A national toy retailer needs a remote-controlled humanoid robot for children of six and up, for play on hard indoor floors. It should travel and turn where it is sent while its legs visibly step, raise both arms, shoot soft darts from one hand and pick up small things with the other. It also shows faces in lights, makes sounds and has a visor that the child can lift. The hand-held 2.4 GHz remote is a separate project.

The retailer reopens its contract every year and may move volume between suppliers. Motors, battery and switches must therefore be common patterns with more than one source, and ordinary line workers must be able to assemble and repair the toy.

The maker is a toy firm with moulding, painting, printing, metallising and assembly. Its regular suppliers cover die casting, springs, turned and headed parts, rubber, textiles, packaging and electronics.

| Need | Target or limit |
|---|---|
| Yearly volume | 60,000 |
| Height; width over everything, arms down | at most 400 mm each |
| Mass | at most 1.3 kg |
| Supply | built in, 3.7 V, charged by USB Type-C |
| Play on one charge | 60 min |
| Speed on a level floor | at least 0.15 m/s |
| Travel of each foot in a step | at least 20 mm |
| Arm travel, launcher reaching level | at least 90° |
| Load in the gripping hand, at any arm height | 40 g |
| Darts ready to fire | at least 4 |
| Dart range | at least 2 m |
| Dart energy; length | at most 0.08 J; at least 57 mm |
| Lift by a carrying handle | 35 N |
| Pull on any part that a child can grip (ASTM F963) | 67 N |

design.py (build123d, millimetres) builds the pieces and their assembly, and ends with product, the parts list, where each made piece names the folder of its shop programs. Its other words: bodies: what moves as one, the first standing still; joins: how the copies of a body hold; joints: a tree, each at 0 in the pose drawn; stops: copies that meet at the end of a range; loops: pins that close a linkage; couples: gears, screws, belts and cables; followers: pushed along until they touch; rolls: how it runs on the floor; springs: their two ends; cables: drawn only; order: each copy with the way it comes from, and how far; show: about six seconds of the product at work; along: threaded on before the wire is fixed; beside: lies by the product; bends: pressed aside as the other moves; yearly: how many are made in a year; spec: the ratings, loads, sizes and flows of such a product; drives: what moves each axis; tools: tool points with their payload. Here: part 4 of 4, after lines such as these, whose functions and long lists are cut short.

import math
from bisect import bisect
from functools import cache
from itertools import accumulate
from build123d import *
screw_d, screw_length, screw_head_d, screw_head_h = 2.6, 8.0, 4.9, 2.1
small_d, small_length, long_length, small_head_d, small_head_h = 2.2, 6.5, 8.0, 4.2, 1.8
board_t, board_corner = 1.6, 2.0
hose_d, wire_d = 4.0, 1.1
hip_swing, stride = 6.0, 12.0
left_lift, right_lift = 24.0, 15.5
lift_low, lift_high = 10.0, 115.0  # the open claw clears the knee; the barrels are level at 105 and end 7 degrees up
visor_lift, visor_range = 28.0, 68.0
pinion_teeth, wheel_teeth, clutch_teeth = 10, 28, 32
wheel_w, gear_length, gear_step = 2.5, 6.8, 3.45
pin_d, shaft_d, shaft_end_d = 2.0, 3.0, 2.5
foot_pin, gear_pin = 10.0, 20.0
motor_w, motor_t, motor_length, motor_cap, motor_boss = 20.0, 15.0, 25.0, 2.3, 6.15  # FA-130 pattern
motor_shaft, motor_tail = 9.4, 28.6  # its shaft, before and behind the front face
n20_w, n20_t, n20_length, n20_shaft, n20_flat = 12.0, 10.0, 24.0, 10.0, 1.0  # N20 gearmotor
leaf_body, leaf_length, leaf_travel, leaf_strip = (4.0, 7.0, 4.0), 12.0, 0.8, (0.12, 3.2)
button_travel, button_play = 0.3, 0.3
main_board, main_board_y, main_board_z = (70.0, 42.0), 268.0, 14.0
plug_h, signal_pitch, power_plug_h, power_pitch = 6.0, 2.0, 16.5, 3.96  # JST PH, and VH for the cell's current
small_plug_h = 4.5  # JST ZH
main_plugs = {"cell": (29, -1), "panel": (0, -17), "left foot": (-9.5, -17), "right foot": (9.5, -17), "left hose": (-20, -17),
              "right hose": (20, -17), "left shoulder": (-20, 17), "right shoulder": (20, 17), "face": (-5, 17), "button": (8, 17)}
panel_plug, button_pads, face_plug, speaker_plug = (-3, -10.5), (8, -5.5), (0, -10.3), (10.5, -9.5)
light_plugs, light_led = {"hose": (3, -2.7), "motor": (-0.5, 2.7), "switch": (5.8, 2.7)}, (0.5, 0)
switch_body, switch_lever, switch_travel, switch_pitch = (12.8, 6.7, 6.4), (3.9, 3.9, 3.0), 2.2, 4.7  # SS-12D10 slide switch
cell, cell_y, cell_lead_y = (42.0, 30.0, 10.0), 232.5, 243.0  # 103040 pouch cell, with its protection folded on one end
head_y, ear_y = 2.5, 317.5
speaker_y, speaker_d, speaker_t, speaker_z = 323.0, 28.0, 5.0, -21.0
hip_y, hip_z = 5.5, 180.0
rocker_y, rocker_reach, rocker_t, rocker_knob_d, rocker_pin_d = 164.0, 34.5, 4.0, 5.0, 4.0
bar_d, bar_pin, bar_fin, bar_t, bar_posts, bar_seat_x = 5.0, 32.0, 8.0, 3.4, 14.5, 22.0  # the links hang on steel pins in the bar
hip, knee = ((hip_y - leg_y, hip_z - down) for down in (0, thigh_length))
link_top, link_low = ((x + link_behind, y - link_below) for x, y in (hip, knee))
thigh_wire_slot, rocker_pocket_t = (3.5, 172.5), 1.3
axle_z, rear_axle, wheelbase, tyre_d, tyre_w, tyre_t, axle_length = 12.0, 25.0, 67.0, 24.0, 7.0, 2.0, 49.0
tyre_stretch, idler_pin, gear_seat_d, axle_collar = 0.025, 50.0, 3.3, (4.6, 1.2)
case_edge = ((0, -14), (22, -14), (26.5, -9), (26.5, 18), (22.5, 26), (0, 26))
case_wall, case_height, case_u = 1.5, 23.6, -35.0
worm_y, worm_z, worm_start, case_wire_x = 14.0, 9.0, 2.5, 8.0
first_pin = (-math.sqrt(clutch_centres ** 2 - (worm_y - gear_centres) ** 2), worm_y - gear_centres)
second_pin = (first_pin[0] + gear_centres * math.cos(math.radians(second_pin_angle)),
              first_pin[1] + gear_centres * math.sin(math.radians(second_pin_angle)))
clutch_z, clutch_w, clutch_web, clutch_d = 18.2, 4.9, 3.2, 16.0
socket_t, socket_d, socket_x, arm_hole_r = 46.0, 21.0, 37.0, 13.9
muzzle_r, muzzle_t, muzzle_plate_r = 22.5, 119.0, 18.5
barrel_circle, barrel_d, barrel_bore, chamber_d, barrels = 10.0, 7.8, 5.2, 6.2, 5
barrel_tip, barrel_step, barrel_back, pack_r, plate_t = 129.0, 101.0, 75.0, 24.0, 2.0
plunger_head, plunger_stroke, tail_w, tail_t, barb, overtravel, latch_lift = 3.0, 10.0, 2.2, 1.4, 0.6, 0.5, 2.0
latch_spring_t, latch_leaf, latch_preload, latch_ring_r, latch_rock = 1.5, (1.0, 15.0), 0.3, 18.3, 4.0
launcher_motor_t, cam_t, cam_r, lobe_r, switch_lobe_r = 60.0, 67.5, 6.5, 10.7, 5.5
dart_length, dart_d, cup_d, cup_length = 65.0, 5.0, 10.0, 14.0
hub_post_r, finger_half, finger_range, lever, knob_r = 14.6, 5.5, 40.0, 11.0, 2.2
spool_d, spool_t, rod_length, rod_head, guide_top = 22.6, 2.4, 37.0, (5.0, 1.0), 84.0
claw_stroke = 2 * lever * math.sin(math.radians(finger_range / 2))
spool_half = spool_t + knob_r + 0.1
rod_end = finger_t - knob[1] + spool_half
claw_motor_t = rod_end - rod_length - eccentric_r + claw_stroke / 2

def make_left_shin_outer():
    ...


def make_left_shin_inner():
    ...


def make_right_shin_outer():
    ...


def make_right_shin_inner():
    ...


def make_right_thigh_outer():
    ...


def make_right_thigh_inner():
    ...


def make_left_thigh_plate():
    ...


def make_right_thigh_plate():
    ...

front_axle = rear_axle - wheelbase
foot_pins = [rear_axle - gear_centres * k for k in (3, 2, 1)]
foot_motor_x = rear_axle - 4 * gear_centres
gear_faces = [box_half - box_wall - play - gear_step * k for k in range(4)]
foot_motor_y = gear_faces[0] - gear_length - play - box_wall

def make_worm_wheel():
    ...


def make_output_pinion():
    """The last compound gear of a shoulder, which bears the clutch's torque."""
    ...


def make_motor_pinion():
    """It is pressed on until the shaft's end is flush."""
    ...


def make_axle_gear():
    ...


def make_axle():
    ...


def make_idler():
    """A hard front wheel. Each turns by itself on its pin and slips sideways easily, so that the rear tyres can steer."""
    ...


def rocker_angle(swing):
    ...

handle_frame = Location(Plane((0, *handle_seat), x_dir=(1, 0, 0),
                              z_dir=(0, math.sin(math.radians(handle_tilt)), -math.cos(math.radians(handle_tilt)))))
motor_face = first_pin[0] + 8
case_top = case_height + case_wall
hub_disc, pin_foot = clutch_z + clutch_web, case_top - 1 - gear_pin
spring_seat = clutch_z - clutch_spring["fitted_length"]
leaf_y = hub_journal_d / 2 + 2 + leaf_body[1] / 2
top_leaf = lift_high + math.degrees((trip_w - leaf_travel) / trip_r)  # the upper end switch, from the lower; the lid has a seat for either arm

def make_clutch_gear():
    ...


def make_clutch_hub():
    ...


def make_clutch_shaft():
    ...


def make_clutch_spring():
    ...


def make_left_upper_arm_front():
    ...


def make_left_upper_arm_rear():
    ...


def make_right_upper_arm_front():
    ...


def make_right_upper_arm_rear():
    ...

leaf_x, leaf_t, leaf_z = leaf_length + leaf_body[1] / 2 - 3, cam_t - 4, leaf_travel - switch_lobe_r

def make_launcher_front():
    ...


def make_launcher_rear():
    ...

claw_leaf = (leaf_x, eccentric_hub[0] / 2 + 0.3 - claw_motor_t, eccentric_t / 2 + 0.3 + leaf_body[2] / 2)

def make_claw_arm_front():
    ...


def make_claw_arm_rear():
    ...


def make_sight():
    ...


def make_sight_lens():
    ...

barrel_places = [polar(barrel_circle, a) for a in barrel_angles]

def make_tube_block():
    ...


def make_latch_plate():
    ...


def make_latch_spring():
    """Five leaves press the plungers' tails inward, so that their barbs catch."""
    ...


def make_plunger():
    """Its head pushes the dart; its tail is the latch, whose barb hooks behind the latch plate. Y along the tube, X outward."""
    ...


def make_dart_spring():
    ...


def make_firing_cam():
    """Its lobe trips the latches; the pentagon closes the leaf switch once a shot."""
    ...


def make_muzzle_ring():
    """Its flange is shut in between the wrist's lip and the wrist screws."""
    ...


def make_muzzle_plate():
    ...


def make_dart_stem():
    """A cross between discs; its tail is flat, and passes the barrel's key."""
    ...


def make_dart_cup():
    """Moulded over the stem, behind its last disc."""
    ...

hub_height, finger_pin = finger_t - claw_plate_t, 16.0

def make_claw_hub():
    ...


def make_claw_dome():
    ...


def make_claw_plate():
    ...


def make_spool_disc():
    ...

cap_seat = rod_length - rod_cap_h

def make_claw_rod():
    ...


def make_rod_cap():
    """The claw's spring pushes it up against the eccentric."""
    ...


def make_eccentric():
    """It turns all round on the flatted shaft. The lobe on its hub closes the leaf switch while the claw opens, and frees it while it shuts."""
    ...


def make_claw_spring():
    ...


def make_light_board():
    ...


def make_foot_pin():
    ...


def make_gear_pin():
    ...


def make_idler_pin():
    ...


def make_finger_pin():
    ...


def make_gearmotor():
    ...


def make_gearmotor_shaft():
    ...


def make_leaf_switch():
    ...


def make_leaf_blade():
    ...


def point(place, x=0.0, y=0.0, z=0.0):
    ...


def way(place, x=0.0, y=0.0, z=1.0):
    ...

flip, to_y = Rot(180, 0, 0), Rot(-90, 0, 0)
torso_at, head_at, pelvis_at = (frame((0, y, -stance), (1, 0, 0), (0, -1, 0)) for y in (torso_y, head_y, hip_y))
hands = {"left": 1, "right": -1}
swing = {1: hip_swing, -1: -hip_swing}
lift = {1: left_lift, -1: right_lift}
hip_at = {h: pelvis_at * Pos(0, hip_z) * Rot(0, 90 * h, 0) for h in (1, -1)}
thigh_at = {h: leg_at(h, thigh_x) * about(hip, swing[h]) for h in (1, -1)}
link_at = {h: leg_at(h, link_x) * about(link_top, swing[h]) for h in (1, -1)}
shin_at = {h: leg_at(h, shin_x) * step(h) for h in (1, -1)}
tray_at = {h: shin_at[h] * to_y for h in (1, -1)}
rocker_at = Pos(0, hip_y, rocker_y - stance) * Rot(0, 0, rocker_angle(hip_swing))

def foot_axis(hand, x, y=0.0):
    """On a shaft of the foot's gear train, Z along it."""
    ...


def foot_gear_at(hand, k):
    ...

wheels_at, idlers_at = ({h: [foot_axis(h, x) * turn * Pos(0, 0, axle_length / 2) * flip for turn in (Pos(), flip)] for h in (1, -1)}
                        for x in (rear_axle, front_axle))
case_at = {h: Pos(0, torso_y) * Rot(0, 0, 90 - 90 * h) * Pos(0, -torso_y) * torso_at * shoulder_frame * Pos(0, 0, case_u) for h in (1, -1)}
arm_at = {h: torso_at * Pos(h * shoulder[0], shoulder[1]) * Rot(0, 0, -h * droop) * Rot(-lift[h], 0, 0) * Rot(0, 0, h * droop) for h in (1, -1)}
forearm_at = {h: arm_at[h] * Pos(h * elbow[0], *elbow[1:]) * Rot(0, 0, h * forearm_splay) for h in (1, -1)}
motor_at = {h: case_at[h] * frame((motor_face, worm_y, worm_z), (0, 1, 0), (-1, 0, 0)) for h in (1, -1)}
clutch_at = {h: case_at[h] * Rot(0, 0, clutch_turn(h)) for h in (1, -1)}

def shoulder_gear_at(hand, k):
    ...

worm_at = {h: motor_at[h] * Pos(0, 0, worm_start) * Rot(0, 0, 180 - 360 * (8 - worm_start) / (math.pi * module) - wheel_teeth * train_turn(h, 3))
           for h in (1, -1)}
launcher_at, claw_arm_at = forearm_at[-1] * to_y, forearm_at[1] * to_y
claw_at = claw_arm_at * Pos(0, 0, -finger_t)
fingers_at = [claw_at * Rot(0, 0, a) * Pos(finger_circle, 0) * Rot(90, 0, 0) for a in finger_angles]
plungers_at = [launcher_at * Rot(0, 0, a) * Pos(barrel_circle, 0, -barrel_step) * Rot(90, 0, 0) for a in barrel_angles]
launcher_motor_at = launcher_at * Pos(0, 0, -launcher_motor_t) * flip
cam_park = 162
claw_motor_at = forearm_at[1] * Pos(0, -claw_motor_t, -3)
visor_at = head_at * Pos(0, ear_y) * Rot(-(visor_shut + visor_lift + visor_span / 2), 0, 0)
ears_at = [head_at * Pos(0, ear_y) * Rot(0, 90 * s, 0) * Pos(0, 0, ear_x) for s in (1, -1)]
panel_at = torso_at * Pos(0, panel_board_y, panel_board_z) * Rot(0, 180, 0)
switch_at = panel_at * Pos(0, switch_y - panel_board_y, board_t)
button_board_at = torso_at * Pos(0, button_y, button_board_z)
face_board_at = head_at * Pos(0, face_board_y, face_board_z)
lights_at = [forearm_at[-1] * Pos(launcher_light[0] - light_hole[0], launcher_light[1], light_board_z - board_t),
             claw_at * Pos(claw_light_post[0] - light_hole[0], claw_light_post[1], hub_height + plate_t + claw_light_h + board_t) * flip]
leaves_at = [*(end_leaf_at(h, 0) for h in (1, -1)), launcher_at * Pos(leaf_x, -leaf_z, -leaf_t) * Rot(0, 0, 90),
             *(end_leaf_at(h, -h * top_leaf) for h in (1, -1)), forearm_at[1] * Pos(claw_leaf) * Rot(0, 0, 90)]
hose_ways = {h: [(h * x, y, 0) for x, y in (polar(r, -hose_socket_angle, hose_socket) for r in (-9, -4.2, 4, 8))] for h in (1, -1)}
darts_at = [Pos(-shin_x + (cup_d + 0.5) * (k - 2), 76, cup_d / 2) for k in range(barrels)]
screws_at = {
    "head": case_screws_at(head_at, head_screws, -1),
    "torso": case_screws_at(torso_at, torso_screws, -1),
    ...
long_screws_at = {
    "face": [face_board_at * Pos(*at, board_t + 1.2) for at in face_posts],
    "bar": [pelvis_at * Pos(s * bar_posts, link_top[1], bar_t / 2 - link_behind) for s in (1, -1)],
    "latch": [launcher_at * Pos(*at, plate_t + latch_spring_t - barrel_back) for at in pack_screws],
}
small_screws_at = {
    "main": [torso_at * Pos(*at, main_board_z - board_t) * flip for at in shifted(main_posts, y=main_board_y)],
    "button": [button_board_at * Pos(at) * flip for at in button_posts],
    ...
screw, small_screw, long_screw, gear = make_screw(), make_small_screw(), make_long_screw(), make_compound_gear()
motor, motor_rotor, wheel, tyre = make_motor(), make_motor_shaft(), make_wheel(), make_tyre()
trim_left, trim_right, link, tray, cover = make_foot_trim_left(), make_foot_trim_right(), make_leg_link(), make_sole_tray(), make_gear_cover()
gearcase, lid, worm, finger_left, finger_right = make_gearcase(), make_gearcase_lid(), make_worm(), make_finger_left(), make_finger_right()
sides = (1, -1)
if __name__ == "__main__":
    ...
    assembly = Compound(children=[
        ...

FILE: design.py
        thigh_at[1] * make_left_thigh_plate(),  # Left thigh plate-1
        thigh_at[-1] * make_right_thigh_outer(),  # Right thigh outer-1
        thigh_at[-1] * make_right_thigh_inner(),  # Right thigh inner-1
        thigh_at[-1] * make_right_thigh_plate(),  # Right thigh plate-1
        *[link_at[h] * link for h in sides],  # Leg link
        shin_at[1] * make_left_shin_outer(),  # Left shin outer-1
        shin_at[1] * make_left_shin_inner(),  # Left shin inner-1
        shin_at[-1] * make_right_shin_outer(),  # Right shin outer-1
        shin_at[-1] * make_right_shin_inner(),  # Right shin inner-1
        *[shin_at[h] * trim_left for h in sides],  # Foot trim left
        *[shin_at[h] * trim_right for h in sides],  # Foot trim right
        *[tray_at[h] * tray for h in sides],  # Sole tray
        *[tray_at[h] * cover for h in sides],  # Gear cover
        *[foot_axis(h, foot_motor_x, foot_motor_y) * motor for h in sides],  # Motor
        *[foot_axis(h, foot_motor_x, foot_motor_y) * motor_rotor for h in sides],  # Motor shaft
        *[foot_axis(h, foot_motor_x, foot_motor_y + motor_shaft) * flip * make_motor_pinion() for h in sides],  # Motor pinion
        *[foot_axis(h, x, y - (gear_length + foot_pin) / 2) * make_foot_pin() for h in sides for x, y in zip(foot_pins, gear_faces)],  # Foot pin
        *[foot_gear_at(h, k) * gear for h in sides for k in range(3)],  # Compound gear
        *[foot_gear_at(h, 3) * make_axle_gear() for h in sides],  # Axle gear
        *[foot_axis(h, rear_axle) * make_axle() for h in sides],  # Axle
        *[foot_axis(h, front_axle, -idler_pin / 2) * make_idler_pin() for h in sides],  # Idler pin
        *[place * make_idler() for places in idlers_at.values() for place in places],  # Idler
        *[place * wheel for places in wheels_at.values() for place in places],  # Wheel
        *[place * tyre for places in wheels_at.values() for place in places],  # Tyre
        *[case_at[h] * gearcase for h in sides],  # Gearcase
        *[case_at[h] * lid for h in sides],  # Gearcase lid
        *[motor_at[h] * motor for h in sides],  # Motor
        *[motor_at[h] * motor_rotor for h in sides],  # Motor shaft
        *[worm_at[h] * worm for h in sides],  # Worm
        *[case_at[h] * Pos(*at, pin_foot) * make_gear_pin() for h in sides for at in (first_pin, second_pin)],  # Gear pin
        *[shoulder_gear_at(h, 0) * make_worm_wheel() for h in sides],  # Worm wheel
        *[shoulder_gear_at(h, 1) * gear for h in sides],  # Compound gear
        *[shoulder_gear_at(h, 2) * make_output_pinion() for h in sides],  # Output pinion
        *[clutch_at[h] * make_clutch_shaft() for h in sides],  # Clutch shaft
        *[clutch_at[h] * Pos(0, 0, spring_seat) * make_clutch_spring() for h in sides],  # Clutch spring
        *[clutch_at[h] * Pos(0, 0, clutch_z) * make_clutch_gear() for h in sides],  # Clutch gear
        *[clutch_at[h] * Pos(0, 0, hub_disc) * make_clutch_hub() for h in sides],  # Clutch hub
        *[place * make_leaf_switch() for place in leaves_at],  # Leaf switch
        *[place * make_leaf_blade() for place in leaves_at],  # Leaf blade
        arm_at[1] * make_left_upper_arm_front(),  # Left upper arm front-1
        arm_at[1] * make_left_upper_arm_rear(),  # Left upper arm rear-1
        arm_at[-1] * make_right_upper_arm_front(),  # Right upper arm front-1
        arm_at[-1] * make_right_upper_arm_rear(),  # Right upper arm rear-1
        forearm_at[-1] * make_launcher_front(),  # Launcher front-1
        forearm_at[-1] * make_launcher_rear(),  # Launcher rear-1
        forearm_at[-1] * make_sight(),  # Sight-1
        forearm_at[-1] * make_sight_lens(),  # Sight lens-1
        launcher_at * make_muzzle_ring(),  # Muzzle ring-1
        launcher_at * Pos(0, 0, -muzzle_t) * make_muzzle_plate(),  # Muzzle plate-1
        launcher_at * make_tube_block(),  # Tube block-1
        launcher_at * Pos(0, 0, -barrel_back) * make_latch_plate(),  # Latch plate-1
        launcher_at * Pos(0, 0, plate_t - barrel_back) * make_latch_spring(),  # Latch spring-1
        *[place * make_plunger() for place in plungers_at],  # Plunger
        *[launcher_at * Pos(*at, plunger_head - barrel_step) * make_dart_spring() for at in barrel_places],  # Dart spring
        *[place * make_gearmotor() for place in (launcher_motor_at, claw_motor_at)],  # Gearmotor
        launcher_motor_at * Rot(0, 0, -cam_park) * make_gearmotor_shaft(),  # Gearmotor shaft-1
        claw_motor_at * Rot(0, 0, 90) * make_gearmotor_shaft(),  # Gearmotor shaft-2
        launcher_at * Pos(0, 0, -cam_t) * Rot(0, 0, cam_park) * make_firing_cam(),  # Firing cam-1
        *[place * make_light_board() for place in lights_at],  # Light board
        forearm_at[1] * make_claw_arm_front(),  # Claw arm front-1
        forearm_at[1] * make_claw_arm_rear(),  # Claw arm rear-1
        claw_at * Pos(0, 0, hub_height) * make_claw_plate(),  # Claw plate-1
        claw_at * make_claw_hub(),  # Claw hub-1
        claw_at * make_claw_dome(),  # Claw dome-1
        claw_arm_at * Pos(0, 0, -rod_end) * make_claw_rod(),  # Claw rod-1
        claw_arm_at * Pos(0, 0, -rod_end) * make_spool_disc(),  # Spool disc-1
        claw_arm_at * Pos(0, 0, 2 * spool_half - rod_end) * flip * make_spool_disc(),  # Spool disc-2
        claw_arm_at * Pos(0, 0, cap_seat - rod_end) * make_rod_cap(),  # Rod cap-1
        claw_at * Pos(0, 0, hub_height + plate_t) * make_claw_spring(),  # Claw spring-1
        claw_motor_at * Pos(0, 0, 3) * Rot(0, 0, 90) * make_eccentric(),  # Eccentric-1
        *[place * finger_left for place in fingers_at],  # Finger left
        *[place * finger_right for place in fingers_at],  # Finger right
        *[place * Pos(0, 0, -finger_pin / 2) * make_finger_pin() for place in fingers_at],  # Finger pin
        *[place * make_dart_stem() for place in darts_at],  # Dart stem
        *[place * Pos(0, dart_length - cup_length) * to_y * make_dart_cup() for place in darts_at],  # Dart cup
        *[place * screw for places in screws_at.values() for place in places],  # Screw
        *[place * small_screw for places in small_screws_at.values() for place in places],  # Small screw
        *[place * long_screw for places in long_screws_at.values() for place in places],  # Long screw
    ])


# ---------------------------------------------------------------- the product

def copies(name, *numbers):
    return [f"{name}-{n}" for n in numbers or (1,)]


def numbered(name, groups):
    firsts = accumulate(map(len, groups.values()), initial=1)
    return {key: copies(name, *range(first, first + len(places))) for (key, places), first in zip(groups.items(), firsts)}


def made(material, finish, *names):
    return {name: {"folder": name.lower().replace(" ", "_"), "material": material, "finish": finish} for name in names}


def handed(*names):
    return [f"{hand} {name}" for name in names for hand in ("Left", "Right")]


def bought(what, finish, material, **grams):
    return {name.replace("_", " "): {"bought": what, "finish": finish, "material": material, "grams": g} for name, g in grams.items()}


screws, small_screws = numbered("Screw", screws_at), numbered("Small screw", small_screws_at) | numbered("Long screw", long_screws_at)
white, orange, amber, silver, grey = "#ebe9e2 plastic", "#f0501e plastic", "#d8380f plastic", "#b9bcc2 paint", "#48484a plastic"
pieces = {
    **made("ABS", white, "Torso front", "Torso rear", "Head front", "Head rear", "Pelvis front", "Pelvis rear", "Buckle", "Launcher front",
           "Launcher rear", "Muzzle plate",
           "Claw arm front", "Claw arm rear", "Sole tray", "Gear cover", "Gearcase", "Gearcase lid", "Claw plate", "Ear bush",
           *handed("thigh outer", "thigh inner", "shin outer", "shin inner")),
    **made("ABS", orange, "Chest panel", "Handle", "Switch slider", "Belt front", "Belt rear", "Sight", "Muzzle ring", "Tube block",
           *handed("thigh plate")),
    **made("ABS", silver, "Waist front", "Waist rear", "Foot trim left", "Foot trim right", *handed("cap front", "cap rear")),
    **made("ABS", grey, "Finger left", "Finger right", *handed("upper arm front", "upper arm rear")),
    **made("ABS", "black plastic", "Light mask"),
    **made("ABS", "gold", "Visor"),  # metallised under a gold lacquer
    **made("PC", f"clear {amber}", "Chest button", "Sight lens"),
    **made("PC", amber, "Ear cap", "Claw hub", "Claw dome"),  # translucent, for the claw's lamp
    **made("PC", "#101012 plastic", "Face window"),  # smoked, so that only lit lamps show
    **made("acetal (POM)", "white plastic", "Compound gear", "Motor pinion", "Axle gear", "Worm", "Worm wheel", "Clutch hub", "Hip retainer",
           "Latch plate", "Latch spring", "Plunger", "Firing cam", "Spool disc", "Rod cap"),
    **made("acetal (POM)", "black plastic", "Wheel", "Idler", "Rocker", "Leg link"),
    **made("PA6-GF30", white, "Output pinion", "Clutch gear", "Eccentric", "Link bar"),
    **made("TPE", "black rubber", "Tyre"),
    **made("TPE", "#e0261a plastic", "Dart cup"),
    **made("PP", "#f5a21e plastic", "Dart stem"),
    **made("foam", "black foam", "Cell pad"),
    **made("cold-heading steel C10C", "nickel", "Axle", "Clutch shaft", "Claw rod"),
    **made("bolt steel 23MnB4", "nickel", "Hip pin"),
    **made("stainless steel 304", "stainless steel", "Clutch spring", "Dart spring", "Claw spring"),
    **made("FR4", "#1c6b38 plastic", "Main board", "Panel board", "Face board"),
    **made("FR4", "#b82c10 plastic", "Button board", "Light board"),
    "Screw": {"bought": f"TAPPING {screw_d:g}x{screw_length:g}"},
    "Small screw": {"bought": f"TAPPING {small_d:g}x{small_length:g}"},
    "Long screw": {"bought": f"TAPPING {small_d:g}x{long_length:g}"},
    **{name: {"bought": f"ISO2338 {pin_d:g}x{length:g}"}
       for name, length in (("Foot pin", foot_pin), ("Gear pin", gear_pin), ("Finger pin", finger_pin))},
    "Idler pin": {"bought": f"ISO2338 {shaft_d:g}x{idler_pin:g}"},
    "Link pin": {"bought": f"ISO8734 {bar_d:g}x{bar_pin:g}"},
    **bought("light wave spring washer 5.3 x 11 x 0.15, 5 N", "steel", "spring steel", Wave_washer=0.1),
    **bought("crimp ring for 4 mm cord", "aluminium", "aluminium", Cord_stop=0.13),
    **bought("DC motor 130 size 3.7 V 9000 rpm, stall 3 mN m 1.2 A, knurled shaft, with suppressor", "zinc steel", "steel",
             Motor=17, Motor_shaft=0.8),
    **bought("DC gear motor N20 3.7 V 30 rpm, rated 0.08 N m, stall 0.16 N m 0.4 A", "brass", "steel", Gearmotor=9, Gearmotor_shaft=1),
    **bought("lithium polymer cell 103040 3.7 V 1000 mAh 10 C, with 8 A protection and thermistor", "aluminium", "aluminium", Cell=24),
    **bought("speaker 28 mm 8 ohm 0.5 W", "steel", "steel", Speaker=6),
    **bought("leaf switch 0.1 A", "black plastic", "PA6", Leaf_switch=0.2),
    **bought("leaf switch 0.1 A", "brass", "phosphor bronze", Leaf_blade=0.05),
    **bought("tact switch 6 x 6 x 5, 50 mA", "black plastic", "PA6", Tact_switch=0.25, Tact_stem=0.05),
    **bought("slide switch SS-12D10 3 A", "steel", "steel", Slide_switch=0.8, Slide_lever=0.1),
    **bought("USB Type-C socket, upright, with four shell legs, 5 V 3 A", "stainless steel", "stainless steel", USB_socket=0.8),
    **bought("LED 3 mm red 2 V 5 mA", "red plastic", "epoxy", Charge_lamp=0.15),
}
for springy in ("Leaf blade", "Wave washer", "Latch spring"):
    pieces[springy]["flexible"] = True

bodies = {"torso": copies("Torso front"), "visor": copies("Visor"), "rocker": copies("Rocker"), "button": ["Chest button-1", "Tact stem-1"],
          "switch": ["Slide lever-1", "Switch slider-1"]}
joints, joins, loops, couples, followers, stops, springs, drives = ([] for _ in range(8))


def joint(name, kind, on, moves, place, axis=(0, 0, 1), **more):
    joints.append({"name": name, "type": kind, "on": on, "moves": moves, "at": point(place), "axis": way(place, *axis), **more})


def spinner(name, on, members, place, axis=(0, 0, 1), **more):
    """A body that turns on a hinge of the same name."""
    bodies[name] = members
    joint(name, "hinge", on, name, place, axis, **more)


def train(names, gears, ratios):
    """Each shaft of a gear train follows the one before it, from the output back to the motor."""
    for k, ratio in enumerate(ratios):
        couples.append({"follows": names[k + 1], "drive": names[k], "ratio": ratio, "between": [gears[k + 1], gears[k]]})


def join(how, holder, *others):
    joins.extend([other, holder, how] for other in others)


def stop(name, *ends):
    stops.extend({"joint": name, "at": at, "between": [a, b]} for at, a, b in ends)


def put(what, place=Pos(), toward=(0, 0, 1), travel=40):
    return {"put": what if isinstance(what, list) else [what], "from": way(place, *toward), "travel": travel}


def group(name, first, *steps):
    return {"group": name, "steps": [*([{"put": [first]}] if first else []), *steps]}


def screwed(key, travel=60):
    """The step that drives one set of screws home."""
    return put((screws | small_screws)[key], (screws_at | small_screws_at | long_screws_at)[key][0], travel=travel)


down, stage = (0, 0, -1), wheel_teeth / pinion_teeth
limb_steps, wheel_joints = {}, []
# Toward the end of a stride the rocker's knob draws back in its pocket, and slides down it
knob_path = Vector(rocker_reach * (1 - math.cos(math.radians(rocker_angle(stride)))),
                   (hip_z - rocker_y) * (1 / math.cos(math.radians(stride)) - 1)).normalized()
for n, (hand, h) in enumerate(hands.items(), 1):
    side, out, inward = hand.title(), (0, 0, h), (0, 0, -h)
    thigh, strut, shin, arm = (f"{hand} {part}" for part in ("thigh", "link", "shin", "arm"))
    foot_gears = copies("Compound gear", *range(3 * n - 2, 3 * n + 1))
    arm_gears = [f"Worm wheel-{n}", f"Compound gear-{n + 6}", f"Output pinion-{n}"]
    pins, trims = copies("Foot pin", *range(3 * n - 2, 3 * n + 1)), [f"Foot trim {t}-{n}" for t in ("left", "right")[::h]]

    # Leg: thigh and link are a parallelogram, and the rocker swings the two legs against each other
    bodies[thigh] = [f"{side} thigh outer-1", f"{side} thigh inner-1", f"{side} thigh plate-1", *screws[thigh], *screws[f"{hand} plate"]]
    bodies[strut] = copies("Leg link", n)
    bodies[shin] = [f"{side} shin outer-1", f"{side} shin inner-1", *trims, f"Sole tray-{n}", f"Gear cover-{n}", f"Motor-{n}", *pins, *screws[shin],
                    f"Idler pin-{n}", *small_screws[f"{hand} cover"]]
    swing_range = [-stride - swing[h], stride - swing[h]]
    # The hips have no motor: the feet swing them by rolling in turn, and the feet's gear trains hold them
    joint(f"{hand} hip", "hinge", "torso", thigh, thigh_at[h] * Pos(hip), range=swing_range, holds_by="load")
    joint(f"{hand} knee", "hinge", thigh, shin, thigh_at[h] * Pos(knee), down, range=swing_range)
    joint(strut, "hinge", "torso", strut, link_at[h] * Pos(link_top), range=swing_range)
    loops.append({"between": [strut, shin], "at": point(link_at[h], *link_low), "axis": [1, 0, 0]})
    loops.append({"between": [thigh, "rocker"], "type": "slot", "at": point(rocker_at, h * rocker_reach),
                  "axis": way(thigh_at[h], 0, -h * knob_path.X, knob_path.Y), "along": way(thigh_at[h], 0, knob_path.Y, h * knob_path.X)})
    join("press", f"Hip pin-{n}", f"Hip retainer-{n}")
    join("press", "Link bar-1", f"Link pin-{n}")
    join("glue", f"{side} shin outer-1", trims[0])
    join("glue", f"{side} shin inner-1", trims[1])

    # Foot: the motor drives the rear axle through four spur stages; the two front wheels run free
    shafts, ends, along = [f"{hand} foot gear {k}" for k in (1, 2, 3)], (2 * n - 1, 2 * n), foot_axis(h, 0)
    spinner(f"{hand} wheels", shin, [f"Axle-{n}", *copies("Wheel", *ends), *copies("Tyre", *ends), f"Axle gear-{n}"], foot_axis(h, rear_axle))
    wheel_joints.append([f"{hand} wheels", f"Tyre-{ends[0]}"])
    join("press", f"Axle-{n}", *copies("Wheel", *ends), f"Axle gear-{n}")
    wheel_steps, idler_steps, gear_steps = [], [], []
    for k, (w, place, idler) in enumerate(zip(ends, wheels_at[h], idlers_at[h]), 1):
        join("press", f"Wheel-{w}", f"Tyre-{w}")
        wheel_steps += [group(f"wheel {w}", f"Wheel-{w}", put(f"Tyre-{w}", place, travel=12)), put(f"@wheel {w}", place, down, 12)]
        spinner(f"{hand} front wheel {k}", shin, [f"Idler-{w}"], foot_axis(h, front_axle) * Pos(0, 0, (3 - 2 * k) * (axle_length - tyre_w) / 2))
        wheel_joints.append([f"{hand} front wheel {k}", f"Idler-{w}"])
        idler_steps.append(put(f"Idler-{w}", idler, down, 12))
    for name, gear_copy, pin, x in list(zip(shafts, foot_gears, pins, foot_pins))[::-1]:
        spinner(name, shin, [gear_copy], foot_axis(h, x))
        gear_steps += [put(gear_copy, along), put(pin, along)]
    spinner(f"{hand} foot motor", shin, [f"Motor shaft-{n}", f"Motor pinion-{n}"], foot_axis(h, foot_motor_x))
    join("press", f"Motor shaft-{n}", f"Motor pinion-{n}")
    train([f"{hand} wheels", *shafts[::-1], f"{hand} foot motor"], [f"Axle gear-{n}", *foot_gears[::-1], f"Motor pinion-{n}"], [-stage] * 4)
    drives.append({"joint": f"{hand} wheels", "by": [f"Motor-{n}", f"Motor shaft-{n}"], "rated": 0.04, "peak": 0.12, "speed": 800})
    limb_steps[f"{hand} leg"] = group(
        f"{hand} leg", f"{side} shin inner-1",
        group(f"{hand} foot drive", f"Sole tray-{n}",
              # The train is meshed on a jig, and lowered into the tray as one
              group(f"{hand} gear train", f"Axle-{n}", put(f"Axle gear-{n}", along), *gear_steps,
                    group(f"{hand} foot motor", None, {"put": [f"Motor-{n}", f"Motor shaft-{n}"]}, put(f"Motor pinion-{n}", along)),
                    put(f"@{hand} foot motor", along, down), *wheel_steps),
              put(f"@{hand} gear train"), group(f"{hand} front axle", f"Idler pin-{n}", *idler_steps), put(f"@{hand} front axle"),
              put(f"Gear cover-{n}"), screwed(f"{hand} cover")),
        *(put(part, thigh_at[h], out, 90)
          for part in (f"@{hand} foot drive", f"{side} thigh inner-1", f"Leg link-{n}", f"{side} thigh outer-1")), screwed(thigh),
        put(f"{side} shin outer-1", thigh_at[h], out, 70), screwed(shin), put(trims[0], thigh_at[h], out, 50), put(trims[1], thigh_at[h], inward, 50))

    # Shoulder: a worm, three spur stages and a slip clutch; a leaf switch stops the motor just short of each end stop.
    # The clutch gear turns with the arm, except when the arm is forced and its ridges slip
    clutch = [f"Clutch {part}-{n}" for part in ("shaft", "spring", "gear", "hub")]
    upper = [f"{side} upper arm {half}-1" for half in ("front", "rear")]
    bodies[arm] = [*clutch, *upper, f"Cord stop-{n + 2}", *screws[f"{hand} upper arm"], *screws[f"{hand} forearm"], *small_screws[f"{hand} light"]]
    joint(f"{hand} shoulder", "hinge", "torso", arm, case_at[h] * Pos(0, 0, -case_u), inward, range=[lift_low - lift[h], lift_high - lift[h]])
    stop(f"{hand} shoulder", (lift_low - lift[h], upper[1], "Torso rear-1"), (lift_high - lift[h], upper[1], "Torso front-1"))
    shafts = [f"{hand} shoulder gear {k}" for k in (1, 2, 3)]
    for k, name in enumerate(shafts):
        spinner(name, "torso", [arm_gears[k]], shoulder_gear_at(h, k), inward)
    spinner(f"{hand} worm", "torso", [f"Motor shaft-{n + 2}", f"Worm-{n}"], worm_at[h], out)
    train([f"{hand} shoulder", *shafts[::-1], f"{hand} worm"], [f"Clutch gear-{n}", *arm_gears[::-1], f"Worm-{n}"],
          [-clutch_teeth / pinion_teeth, -stage, -stage, wheel_teeth])
    drives.append({"joint": f"{hand} shoulder", "by": [f"Motor-{n + 2}", f"Motor shaft-{n + 2}"], "rated": 0.2, "peak": 0.35, "speed": 50})
    join("press", f"Motor shaft-{n + 2}", f"Worm-{n}")
    join("press", f"Clutch shaft-{n}", f"Clutch hub-{n}")
    join("glue", f"Gearcase lid-{n}", *copies("Leaf switch", n, n + 3))
    springs.append({"copy": f"Clutch spring-{n}", "from": [arm, point(case_at[h], z=spring_seat)], "to": [arm, point(case_at[h], z=clutch_z)]})
    limb_steps[f"{hand} shoulder"] = group(
        f"{hand} shoulder", f"Gearcase-{n}", put(copies("Gear pin", 2 * n - 1, 2 * n), case_at[h]),
        group(f"{hand} worm", None, {"put": [f"Motor-{n + 2}", f"Motor shaft-{n + 2}"]}, put(f"Worm-{n}", motor_at[h], travel=15)),
        put(f"@{hand} worm", case_at[h]),
        *(put(gear_copy, case_at[h]) for gear_copy in arm_gears),
        group(f"{hand} clutch", clutch[0], *(put(part, case_at[h]) for part in clutch[1:])), put(f"@{hand} clutch", case_at[h]),
        put(f"Gearcase lid-{n}", case_at[h]), screwed(f"{hand} lid"),
        *(put([f"Leaf switch-{k}", f"Leaf blade-{k}"], case_at[h]) for k in (n, n + 3)),
        put(upper[0], arm_at[h]), put(upper[1], arm_at[h], down), screwed(f"{hand} upper arm"))

rocker_range = [rocker_angle(s * stride) - rocker_angle(hip_swing) for s in (-1, 1)]
joint("rocker", "hinge", "torso", "rocker", rocker_at, range=rocker_range)
stop("rocker", *((at, "Rocker-1", "Pelvis front-1") for at in rocker_range))

# Launcher: a dart pushed in cocks its plunger; the cam trips one latch after the other
bodies["right arm"] += ["Launcher front-1", "Launcher rear-1", "Sight-1", "Sight lens-1", "Muzzle ring-1", "Muzzle plate-1", "Tube block-1",
                        "Latch plate-1", "Latch spring-1", "Gearmotor-1", "Light board-1", "Leaf switch-3", "Leaf blade-3",
                        *copies("Dart spring", *range(1, barrels + 1)), *small_screws["latch"]]
spinner("launcher", "right arm", ["Gearmotor shaft-1", "Firing cam-1"], launcher_motor_at, down)

drives.append({"joint": "launcher", "by": ["Gearmotor-1", "Gearmotor shaft-1"], "rated": 0.08, "peak": 0.16, "speed": 150})
for k, place in enumerate(plungers_at, 1):
    name = f"plunger {k}"
    bodies[name] = copies("Plunger", k)
    # The plunger slides in its tube, and rocks on its head against the latch spring to latch and let go
    joint(name, "turn-slide", "right arm", name, place * Pos(0, plunger_head / 2), (0, 1, 0), about=way(place, z=-1),
          range={"slide": [0, plunger_stroke], "turn": [0, latch_rock]})
    stop(f"{name}.slide", (0, f"Plunger-{k}", "Tube block-1"), (plunger_stroke, f"Plunger-{k}", "Latch plate-1"))
    springs.append({"copy": f"Dart spring-{k}", "from": [name, point(place, y=plunger_head)],
                    "to": ["right arm", point(place, y=barrel_step - barrel_back)]})
    followers.append({"joint": f"{name}.turn", "between": [f"Plunger-{k}", "Latch plate-1"], "toward": -1})
join("press", "Gearmotor shaft-1", "Firing cam-1")
join("glue", "Launcher front-1", "Sight-1")
join("glue", "Launcher rear-1", "Leaf switch-3")
join("glue", "Sight-1", "Sight lens-1")
join("glue", "Muzzle ring-1", "Muzzle plate-1")

# Claw: the eccentric pushes the rod down to open the fingers, and the spring closes them on what they hold.
# The motor turns one way and meets no stop; the leaf switch halts it each half turn
bodies["left arm"] += ["Claw arm front-1", "Claw arm rear-1", "Claw plate-1", "Claw hub-1", "Claw dome-1", "Gearmotor-2", "Light board-2",
                       "Leaf switch-6", "Leaf blade-6", *copies("Finger pin", 1, 2, 3), *small_screws["hub"]]
spinner("claw", "left arm", ["Gearmotor shaft-2", "Eccentric-1"], claw_motor_at)
drives.append({"joint": "claw", "by": ["Gearmotor-2", "Gearmotor shaft-2"], "rated": 0.08, "peak": 0.16, "speed": 150})
join("glue", "Claw arm front-1", "Leaf switch-6")
bodies["claw rod"] = ["Claw rod-1", "Claw spring-1", "Rod cap-1", *copies("Spool disc", 1, 2)]
joint("claw rod", "slide", "left arm", "claw rod", claw_at, down, range=[0, claw_stroke])
followers.append({"joint": "claw rod", "between": ["Rod cap-1", "Eccentric-1"], "toward": -1})
springs.append({"copy": "Claw spring-1", "from": ["claw rod", point(claw_arm_at, z=rod_length - rod_end - spool_t)],
                "to": ["left arm", point(claw_at, z=hub_height + plate_t)]})
finger_steps = []
for k, place in enumerate(fingers_at, 1):
    name = f"finger {k}"
    spinner(name, "left arm", [f"Finger left-{k}", f"Finger right-{k}", *small_screws[name]], place, range=[0, finger_range])
    # The spool moves the lever both ways: its upper disc opens the finger, and its lower disc shuts it
    followers.append({"joint": name, "between": [f"Finger left-{k}", "Spool disc-2"], "toward": -1})
    finger_steps += [group(name, f"Finger left-{k}", put(f"Finger right-{k}", place, down), screwed(name), put(f"Finger pin-{k}", place)),
                     {"put": [f"@{name}"], "path": [way(place, 0, 1.5, 0), way(place, 40, 0, 0)]}]
join("press", "Claw rod-1", "Rod cap-1", *copies("Spool disc", 1, 2))

# Visor, chest button and power switch are worked by hand
joint("visor", "hinge", "torso", "visor", head_at * Pos(0, ear_y), (-1, 0, 0), range=[-visor_lift, visor_range - visor_lift],
      holds_by=["Wave washer-1", "Visor-1"])
stop("visor", (-visor_lift, "Visor-1", "Head front-1"), (visor_range - visor_lift, "Visor-1", "Head rear-1"))
# The button only rests on the switch's stem, with some play at its flange
joint("button", "slide", "torso", "button", button_board_at, down, range=[-button_play, button_travel], holds_by=["Tact stem-1", "Tact switch-1"])
stop("button", (-button_play, "Chest button-1", "Torso front-1"), (button_travel, "Tact stem-1", "Tact switch-1"))
joint("switch", "slide", "torso", "switch", switch_at, (-1, 0, 0), range=[0, switch_travel], holds_by=["Slide lever-1", "Slide switch-1"])
stop("switch", *((at, "Slide lever-1", "Slide switch-1") for at in (0, switch_travel)))
join("glue", "Torso front-1", "Chest panel-1", "Left cap front-1", "Right cap front-1")
join("glue", "Torso rear-1", "Left cap rear-1", "Right cap rear-1")
join("glue", "Pelvis front-1", "Belt front-1", "Buckle-1")
join("glue", "Pelvis rear-1", "Belt rear-1")
join("glue", "Head front-1", "Face window-1")
join("press", "Slide lever-1", "Switch slider-1")
join("glue", "Head rear-1", "Speaker-1")
join("glue", "Cell-1", *copies("Cell pad", 1, 2))  # self-adhesive foam
join("solder", "Panel board-1", "Slide switch-1", "USB socket-1", "Charge lamp-1")
join("solder", "Button board-1", "Tact switch-1")
for n in (1, 2):
    join("glue", f"Ear bush-{n}", f"Ear cap-{n}")
for n in range(1, barrels + 1):
    join("overmould", f"Dart stem-{n}", f"Dart cup-{n}")

front, back = (torso_at, (0, 0, 1)), (torso_at, down)
order = [
    {"put": ["Torso front-1"]}, put("Chest panel-1", *front), put("Chest button-1", *back, 60),
    group("button board", "Button board-1", put(["Tact switch-1", "Tact stem-1"], *front)), put("@button board", *back, 60), screwed("button"),
    put("Main board-1", *back), screwed("main"),
    group("head", "Head rear-1", put("Speaker-1", *front), put("Face board-1", *front), put("Light mask-1", *front), screwed("face"),
          put(copies("Ear bush", 1, 2), *front),
          group("face", "Head front-1", put("Face window-1", *back)), put("@face", *front), screwed("head"),
          put("Visor-1", visor_at, travel=60),
          *(move for n, place in enumerate(ears_at, 1) for move in (
              group(f"ear {n}", f"Ear cap-{n}", put(f"Wave washer-{n}", place, down)), put(f"@ear {n}", place)))),
    put("@head", *back, 90),
    group("right arm", None, limb_steps["right shoulder"], {"put": ["@right shoulder"]},
          group("launcher", "Launcher front-1", put("Light board-1", forearm_at[-1], down), screwed("right light"),
                group("tubes", "Tube block-1", put(copies("Plunger", *range(1, barrels + 1)), launcher_at),
                      put(copies("Dart spring", *range(1, barrels + 1)), launcher_at),
                      put("Latch plate-1", launcher_at), put("Latch spring-1", launcher_at), screwed("latch"),
                      group("muzzle", "Muzzle ring-1", put("Muzzle plate-1", launcher_at, down)),
                      put("@muzzle", launcher_at, down, 50)),
                put("@tubes", forearm_at[-1], down, 60),
                group("firing motor", None, {"put": ["Gearmotor-1", "Gearmotor shaft-1"]}, put("Firing cam-1", launcher_at, down)),
                put("@firing motor", forearm_at[-1], down), put("Cord stop-4", forearm_at[-1], down),
                group("sight", "Sight-1", put("Sight lens-1", forearm_at[-1])), put("@sight", forearm_at[-1])),
          put("@launcher", forearm_at[-1], travel=70),
          group("launcher cover", "Launcher rear-1", put(["Leaf switch-3", "Leaf blade-3"], forearm_at[-1])),
          put("@launcher cover", forearm_at[-1], down, 70), screwed("right forearm")),
    put("@right arm", *back, 130),
    group("left arm", None, limb_steps["left shoulder"], {"put": ["@left shoulder"]},
          group("claw arm", "Claw arm rear-1",
                group("claw motor", None, {"put": ["Gearmotor-2", "Gearmotor shaft-2"]}, put("Eccentric-1", claw_motor_at)),
                put("@claw motor", claw_motor_at), put("Cord stop-3", forearm_at[1]),
                group("claw", "Claw dome-1", group("rod", "Claw rod-1", put("Spool disc-1", claw_at)), put("@rod", claw_at), *finger_steps,
                      put("Spool disc-2", claw_at), put("Claw hub-1", claw_at), put("Claw plate-1", claw_at), screwed("hub"),
                      put("Light board-2", claw_at), screwed("left light"), put("Claw spring-1", claw_at), put("Rod cap-1", claw_at)),
                put("@claw", forearm_at[1], travel=70)),
          put("@claw arm", forearm_at[1], down, 70),
          group("claw cover", "Claw arm front-1", put(["Leaf switch-6", "Leaf blade-6"], forearm_at[1], down)),
          put("@claw cover", forearm_at[1], travel=70), screwed("left forearm")),
    put("@left arm", *back, 150),
    # The legs go on while the pelvis is open: an anvil backs each hip pin's head, and the feet's leads are laid in
    group("lower body", "Waist rear-1",
          group("cell", "Cell-1", put("Cell pad-1", *front), put("Cell pad-2", *back)), put("@cell", *front),
          group("legs", "Pelvis rear-1", group("link bar", "Link bar-1", *(put(f"Link pin-{n}", hip_at[h]) for n, h in ((1, 1), (2, -1)))),
                put("@link bar", *front), screwed("bar"), put("Rocker-1", *front), put(copies("Hip pin", 1, 2), *front),
                *(move for n, (hand, h) in enumerate(hands.items(), 1) for move in (
                    limb_steps[f"{hand} leg"], put(f"@{hand} leg", hip_at[h], travel=60), put(f"Hip retainer-{n}", hip_at[h]),
                    put(f"{hand.title()} thigh plate-1", hip_at[h]), screwed(f"{hand} plate"))),
                put("Pelvis front-1", *front, 80), screwed("pelvis"), put("Belt front-1", *front), put("Buckle-1", *front),
                put("Belt rear-1", *back)),
          put("@legs", *front, 150), put(copies("Cord stop", 1, 2), *front), put("Waist front-1", *front, 60), screwed("waist")),
    put("@lower body", *back, 150),
    group("back", "Torso rear-1", put("Handle-1", torso_at * handle_frame), screwed("handle", 20),
          group("panel board", "Panel board-1", put(["Slide switch-1", "Slide lever-1"], *back), put("USB socket-1", *back),
                put("Charge lamp-1", *back), put("Switch slider-1", *back)),
          put("@panel board", *front, 60), screwed("panel")),
    put("@back", *back, 90), screwed("torso"), put(["Left cap front-1", "Right cap front-1"], *front, 50),
    put(["Left cap rear-1", "Right cap rear-1"], *back, 50),
    # The cups are moulded on their stems
    *(move for n in range(1, barrels + 1) for move in (put(f"Dart stem-{n}", toward=(0, 1, 0), travel=80), put(f"Dart cup-{n}", toward=(0, 1, 0)))),
]


def cable(d, finish, *runs):
    """A cable through runs of points; each run is a body, the frame that its points are in, and the points."""
    marks = [(name, Vector(point(place, *p))) for name, place, *points in runs for p in points]
    legs = [(b[1] - a[1]).normalized() for a, b in zip(marks, marks[1:])]
    ways = [legs[0], *((u + v).normalized() for u, v in zip(legs, legs[1:])), legs[-1]]
    return {"d": d, "finish": finish, "through": [[name, list(p), [round(c, 3) for c in w]] for (name, p), w in zip(marks, ways)]}


def leads(finish, *runs, pitch=wire_d + 0.1):
    """Two cores side by side along such a way: one in that colour, and its black return."""
    middle, side, cores = cable(wire_d, finish, *runs)["through"], Vector(1, 0.01, 0.02), ([], [])
    for name, p, heading in middle:
        side = (side - Vector(heading) * side.dot(Vector(heading))).normalized()
        for core, sign in zip(cores, (1, -1)):
            core.append([name, [round(c, 3) for c in Vector(p) + side * (sign * pitch / 2)], heading])
    return [{"d": wire_d, "finish": f"{colour} plastic", "through": core} for colour, core in zip((finish, "black"), cores)]


def plugged(name, *points, shift=0.0):
    """The run from a plug of the main board, so far from its middle, on through the torso."""
    x, y = main_plugs[name]
    x, y, height = (x, y + shift, power_plug_h) if name == "cell" else (x + shift, y, plug_h)
    return "torso", torso_at, *((-x, main_board_y + y, main_board_z - board_t - z) for z in (height - 1, height + 2)), *points


def light_plugged(hand, name):
    """The run from a plug on the back of a forearm's light board."""
    return f"{hand} arm", lights_at[hand == "left"], *((*light_plugs[name], -z) for z in (small_plug_h - 1, small_plug_h + 2))


def reverse(run):
    return *run[:2], *run[:1:-1]


def cell_end(dz):
    """From the main board's plug down to the end of the cell."""
    x, z = -cell[0] / 2, dz - cell[2] / 2
    return (x - 7, 260, z - 6), (x - 5, cell_lead_y + 6, z - 1), (x - 3, cell_lead_y, z), (x, cell_lead_y, z)


def mirrored(h, *points):
    return [(h * x, y, z) for x, y, z in points]


# Supply: USB 5 V 0.5 A charges the cell through the panel board, whose lead of 170 mm has four cores: charge, ground, thermistor and switch.
# Cell, 3.7 V, 8 A at most: a 10 A plug, a 6 A fuse and a transistor on the main board, which the slide switch turns off to stop all drives.
# Its loads, 5.0 A if all start at once: feet 2 x 1.0, shoulders 2 x 0.74, launcher and claw 2 x 0.4, voice 0.46, face 0.15, regulator 0.06.
# Regulator, 3.0 V 0.25 A, switched straight from the fuse: controller, radio and the lamps in chest and wrists, 0.06 A.
# Foot motors, held to 1.0 A by a bridge of a DRV8833 each: pairs through pelvis, thigh and shin.
# Shoulder motors, held to 0.74 A by the other bridges, and their two end switches in parallel: four cores each, inside the torso.
# The controller reads each bridge's sense resistor, and switches off a motor that has stood at its limit for half a second.
# Launcher and claw gearmotors, 0.4 A, on low-side switches, with their lamps and cam switches: five cores in each hose, to the light boards.
# Face lamps and speaker: six cores through the neck. Chest button and its lamps: three cores to the controller.
hose_loops = {1: ((58, 25, 203), (72, 42, 172), (97, 48, 141), (130, 46, 130), (158, 40, 147), (168, 26, 175), (166, 12, 195)),
              -1: ((-62, 22, 205), (-80, 42, 180), (-108, 50, 156), (-145, 47, 149), (-172, 41, 164), (-181, 28, 184), (-171, 17, 200))}
hose_inside = {1: ((21, -55, -6), (18, -67, -13), (10, -76, -14.5)), -1: ((19, -54, 7), (12, -63, 13))}
back_loop = ((8, 255, -3), (19, 262, -7), (21, 274, -10), (10, 281, -12), (-6, 281, -13), (-17, 274, -14), (-17, 264, -14), (-8, 258, -14))
cables = []
for hand, h in hands.items():
    under, lid = case_edge[0][1] - 2.5, case_top + 3.3
    upper_leaf, lower_leaf = (tuple((Rot(0, 0, turn) * Pos(x, leaf_y, lid)).position)
                              for turn, x in ((-h * top_leaf, h * leaf_body[0] / 2), (0, h * leaf_body[0] / 2)))
    cables += [
        cable(hose_d, "black rubber",
              plugged(f"{hand} hose", *mirrored(h, (29, 251, 2), (35.5, 242, 1), (35, 232.5, 0)), *hose_ways[h][1:]),
              ("torso", Pos(), *hose_loops[h][:4]), (f"{hand} arm", Pos(), *hose_loops[h][4:]),
              (f"{hand} arm", forearm_at[h], *mirrored(h, *((socket_x + x, -socket_t, 0) for x in (5, 1, -4.4, -7, -11)), *hose_inside[h])),
              reverse(light_plugged(hand, "hose"))),
        *leads("red", plugged(f"{hand} foot", *mirrored(h, (6, 246, 4.5), (5, 235, 5), (5, 215, 4), (10, 203, -2), (20, 197, -7), (25.5, 190, -8),
                                                        (26, 178, -7))),
              ("torso", pelvis_at, (h * 30, link_top[1], -6)),
              (f"{hand} thigh", thigh_at[h],
               *((*at, h * z) for at, z in ((thigh_wire_slot, -16), ((0, 169), -9), ((-5, 155), -6), ((-11, 130), 0), ((-14, 116), 0),
                                            ((-14, 108), 0)))),
              (f"{hand} shin", shin_at[h], (-14, 90, 0), (-13, 45, 14), (foot_motor_x, 28, 24), (foot_motor_x + 7, 17, 25),
               (foot_motor_x + 7, axle_z, motor_length - foot_motor_y))),
        *leads("red", plugged(f"{hand} shoulder", *mirrored(h, (28, 281, -2), (38, 276, -h * 7)), shift=-h * signal_pitch),
              ("torso", case_at[h], (case_wire_x, under, -3), (case_wire_x, under, worm_z - 2), (case_wire_x, under + 3, worm_z + 2),
               (case_wire_x + 2, under + 8, worm_z + 2), (20, -7, worm_z), (22.5, 1, worm_z), (22, worm_y - 7, worm_z),
               (motor_face + motor_length, worm_y - 7, worm_z))),
        *leads("white", plugged(f"{hand} shoulder", *mirrored(h, (31, 278, 1), (40, 273, 1)), shift=h * signal_pitch),
              ("torso", case_at[h], *((0, under, z) for z in (-3, 12, case_top)), (h * 2, under + 4, lid), (h * 5, -10.5, lid), upper_leaf)),
        *leads("white", ("torso", case_at[h], tuple((Rot(0, 0, -h * top_leaf) * Pos(-h * leaf_body[0] / 2, leaf_y, lid)).position),
                         (h * 10.5, 2, lid), (h * 7, leaf_y - 1.5, lid), lower_leaf)),
    ]
cables += [
    *leads("red", light_plugged("right", "motor"), ("right arm", forearm_at[-1], (11, -58, 12), (13, -40, 5), (8, -32, 3),
                                                    (3, n20_length - launcher_motor_t, 2))),
    *leads("white", light_plugged("right", "switch"),
           ("right arm", forearm_at[-1], (15, -58, 14), (22, -62, 6), (leaf_x + 2, -leaf_t, leaf_z + leaf_body[0] / 2))),
    *leads("red", light_plugged("left", "motor"),
           ("left arm", forearm_at[1], (9, -75, -11), (13, -claw_motor_t - 6, -16), *((n20_w / 2 + x, -claw_motor_t, -23) for x in (5, 0)))),
    *leads("white", light_plugged("left", "switch"),
           ("left arm", forearm_at[1], (14, -76, -7), (20, -69, -2), (21, claw_leaf[1] - 2, claw_leaf[2]),
            (leaf_x + leaf_body[1] / 2, *claw_leaf[1:]))),
    *(cable(d, f"{colour} plastic", plugged("cell", *cell_end(1.8 * k), shift=k * power_pitch))
      for k, d, colour in ((-1, 1.6, "red"), (0, 1.6, "black"), (1, wire_d, "yellow"))),
    *leads("red", plugged("panel", *back_loop), ("torso", panel_at, (*panel_plug, -plug_h - 3), (*panel_plug, 1 - plug_h))),
    *leads("white", plugged("button", (-20, 277, 2), (-36, 275, 6), (-38, 268, 13), (-32, 263, 19), (-4, 254, 18)),
           ("torso", button_board_at, (*button_pads, -4), (*button_pads, 0))),
    *leads("grey", plugged("face", (3, 290, 1)), ("torso", head_at, (1, 298, -3), (0, 308, -4)),
           ("torso", face_board_at, (*face_plug, -plug_h - 2), (*face_plug, 1 - plug_h))),
    *leads("white", ("torso", face_board_at, (*speaker_plug, 1 - small_plug_h), (*speaker_plug, -small_plug_h - 3)),
           ("torso", head_at, (10, 315, -10), (10, speaker_y - 5, speaker_z + 2.5))),
]

product = {
    "name": "President toy robot",
    "yearly": 60000,
    "pieces": pieces, "bodies": bodies, "joins": joins, "joints": joints, "stops": stops, "loops": loops, "couples": couples, "followers": followers,
    "springs": springs, "drives": drives, "cables": cables, "order": order,
    "bends": [*([f"Leaf blade-{k}", f"{side} upper arm rear-1"] for side, ks in (("Left", (1, 4)), ("Right", (2, 5))) for k in ks),
              ["Leaf blade-3", "Firing cam-1"], ["Leaf blade-6", "Eccentric-1"],
              *(["Latch spring-1", f"Plunger-{k}"] for k in range(1, barrels + 1))],
    "rolls": {"along": [0, -1, 0], "wheels": wheel_joints},
    # The remote control, which has the stop key, is a device of its own and is left out
    "beside": [f"{name}-{n}" for name in ("Dart stem", "Dart cup") for n in range(1, barrels + 1)],
    "tools": [{"on": "Claw dome-1", "at": point(claw_at, z=-40), "payload_kg": 0.04},
              {"on": "Tube block-1", "at": point(launcher_at, z=-barrel_tip), "payload_kg": 0.005}],
    "spec": {"size": [300, None, 355], "grams": 1160, "volts": 3.7, "run_hours": 1,
             "loads": [{"on": "Handle-1", "newtons": 35, "way": [0, 0, 1]}]},
    "show": [
        {"light": True, "move": {"visor": -visor_lift}, "seconds": 0.7},
        {"move": {"left hip": -stride - hip_swing, "roll": 30}, "seconds": 0.7},
        {"move": {"left hip": stride - hip_swing, "roll": 60}, "seconds": 0.7},
        {"move": {"left hip": 0, "roll": 80, "right shoulder": lift_high - 5 - right_lift, "left shoulder": 45, "claw": 180}, "seconds": 1.5},
        {"move": {"launcher": 216, "claw": 360}, "seconds": 1.5},
        {"move": {"right shoulder": 0, "left shoulder": 0, "visor": 0}, "seconds": 1.5},
    ],
}
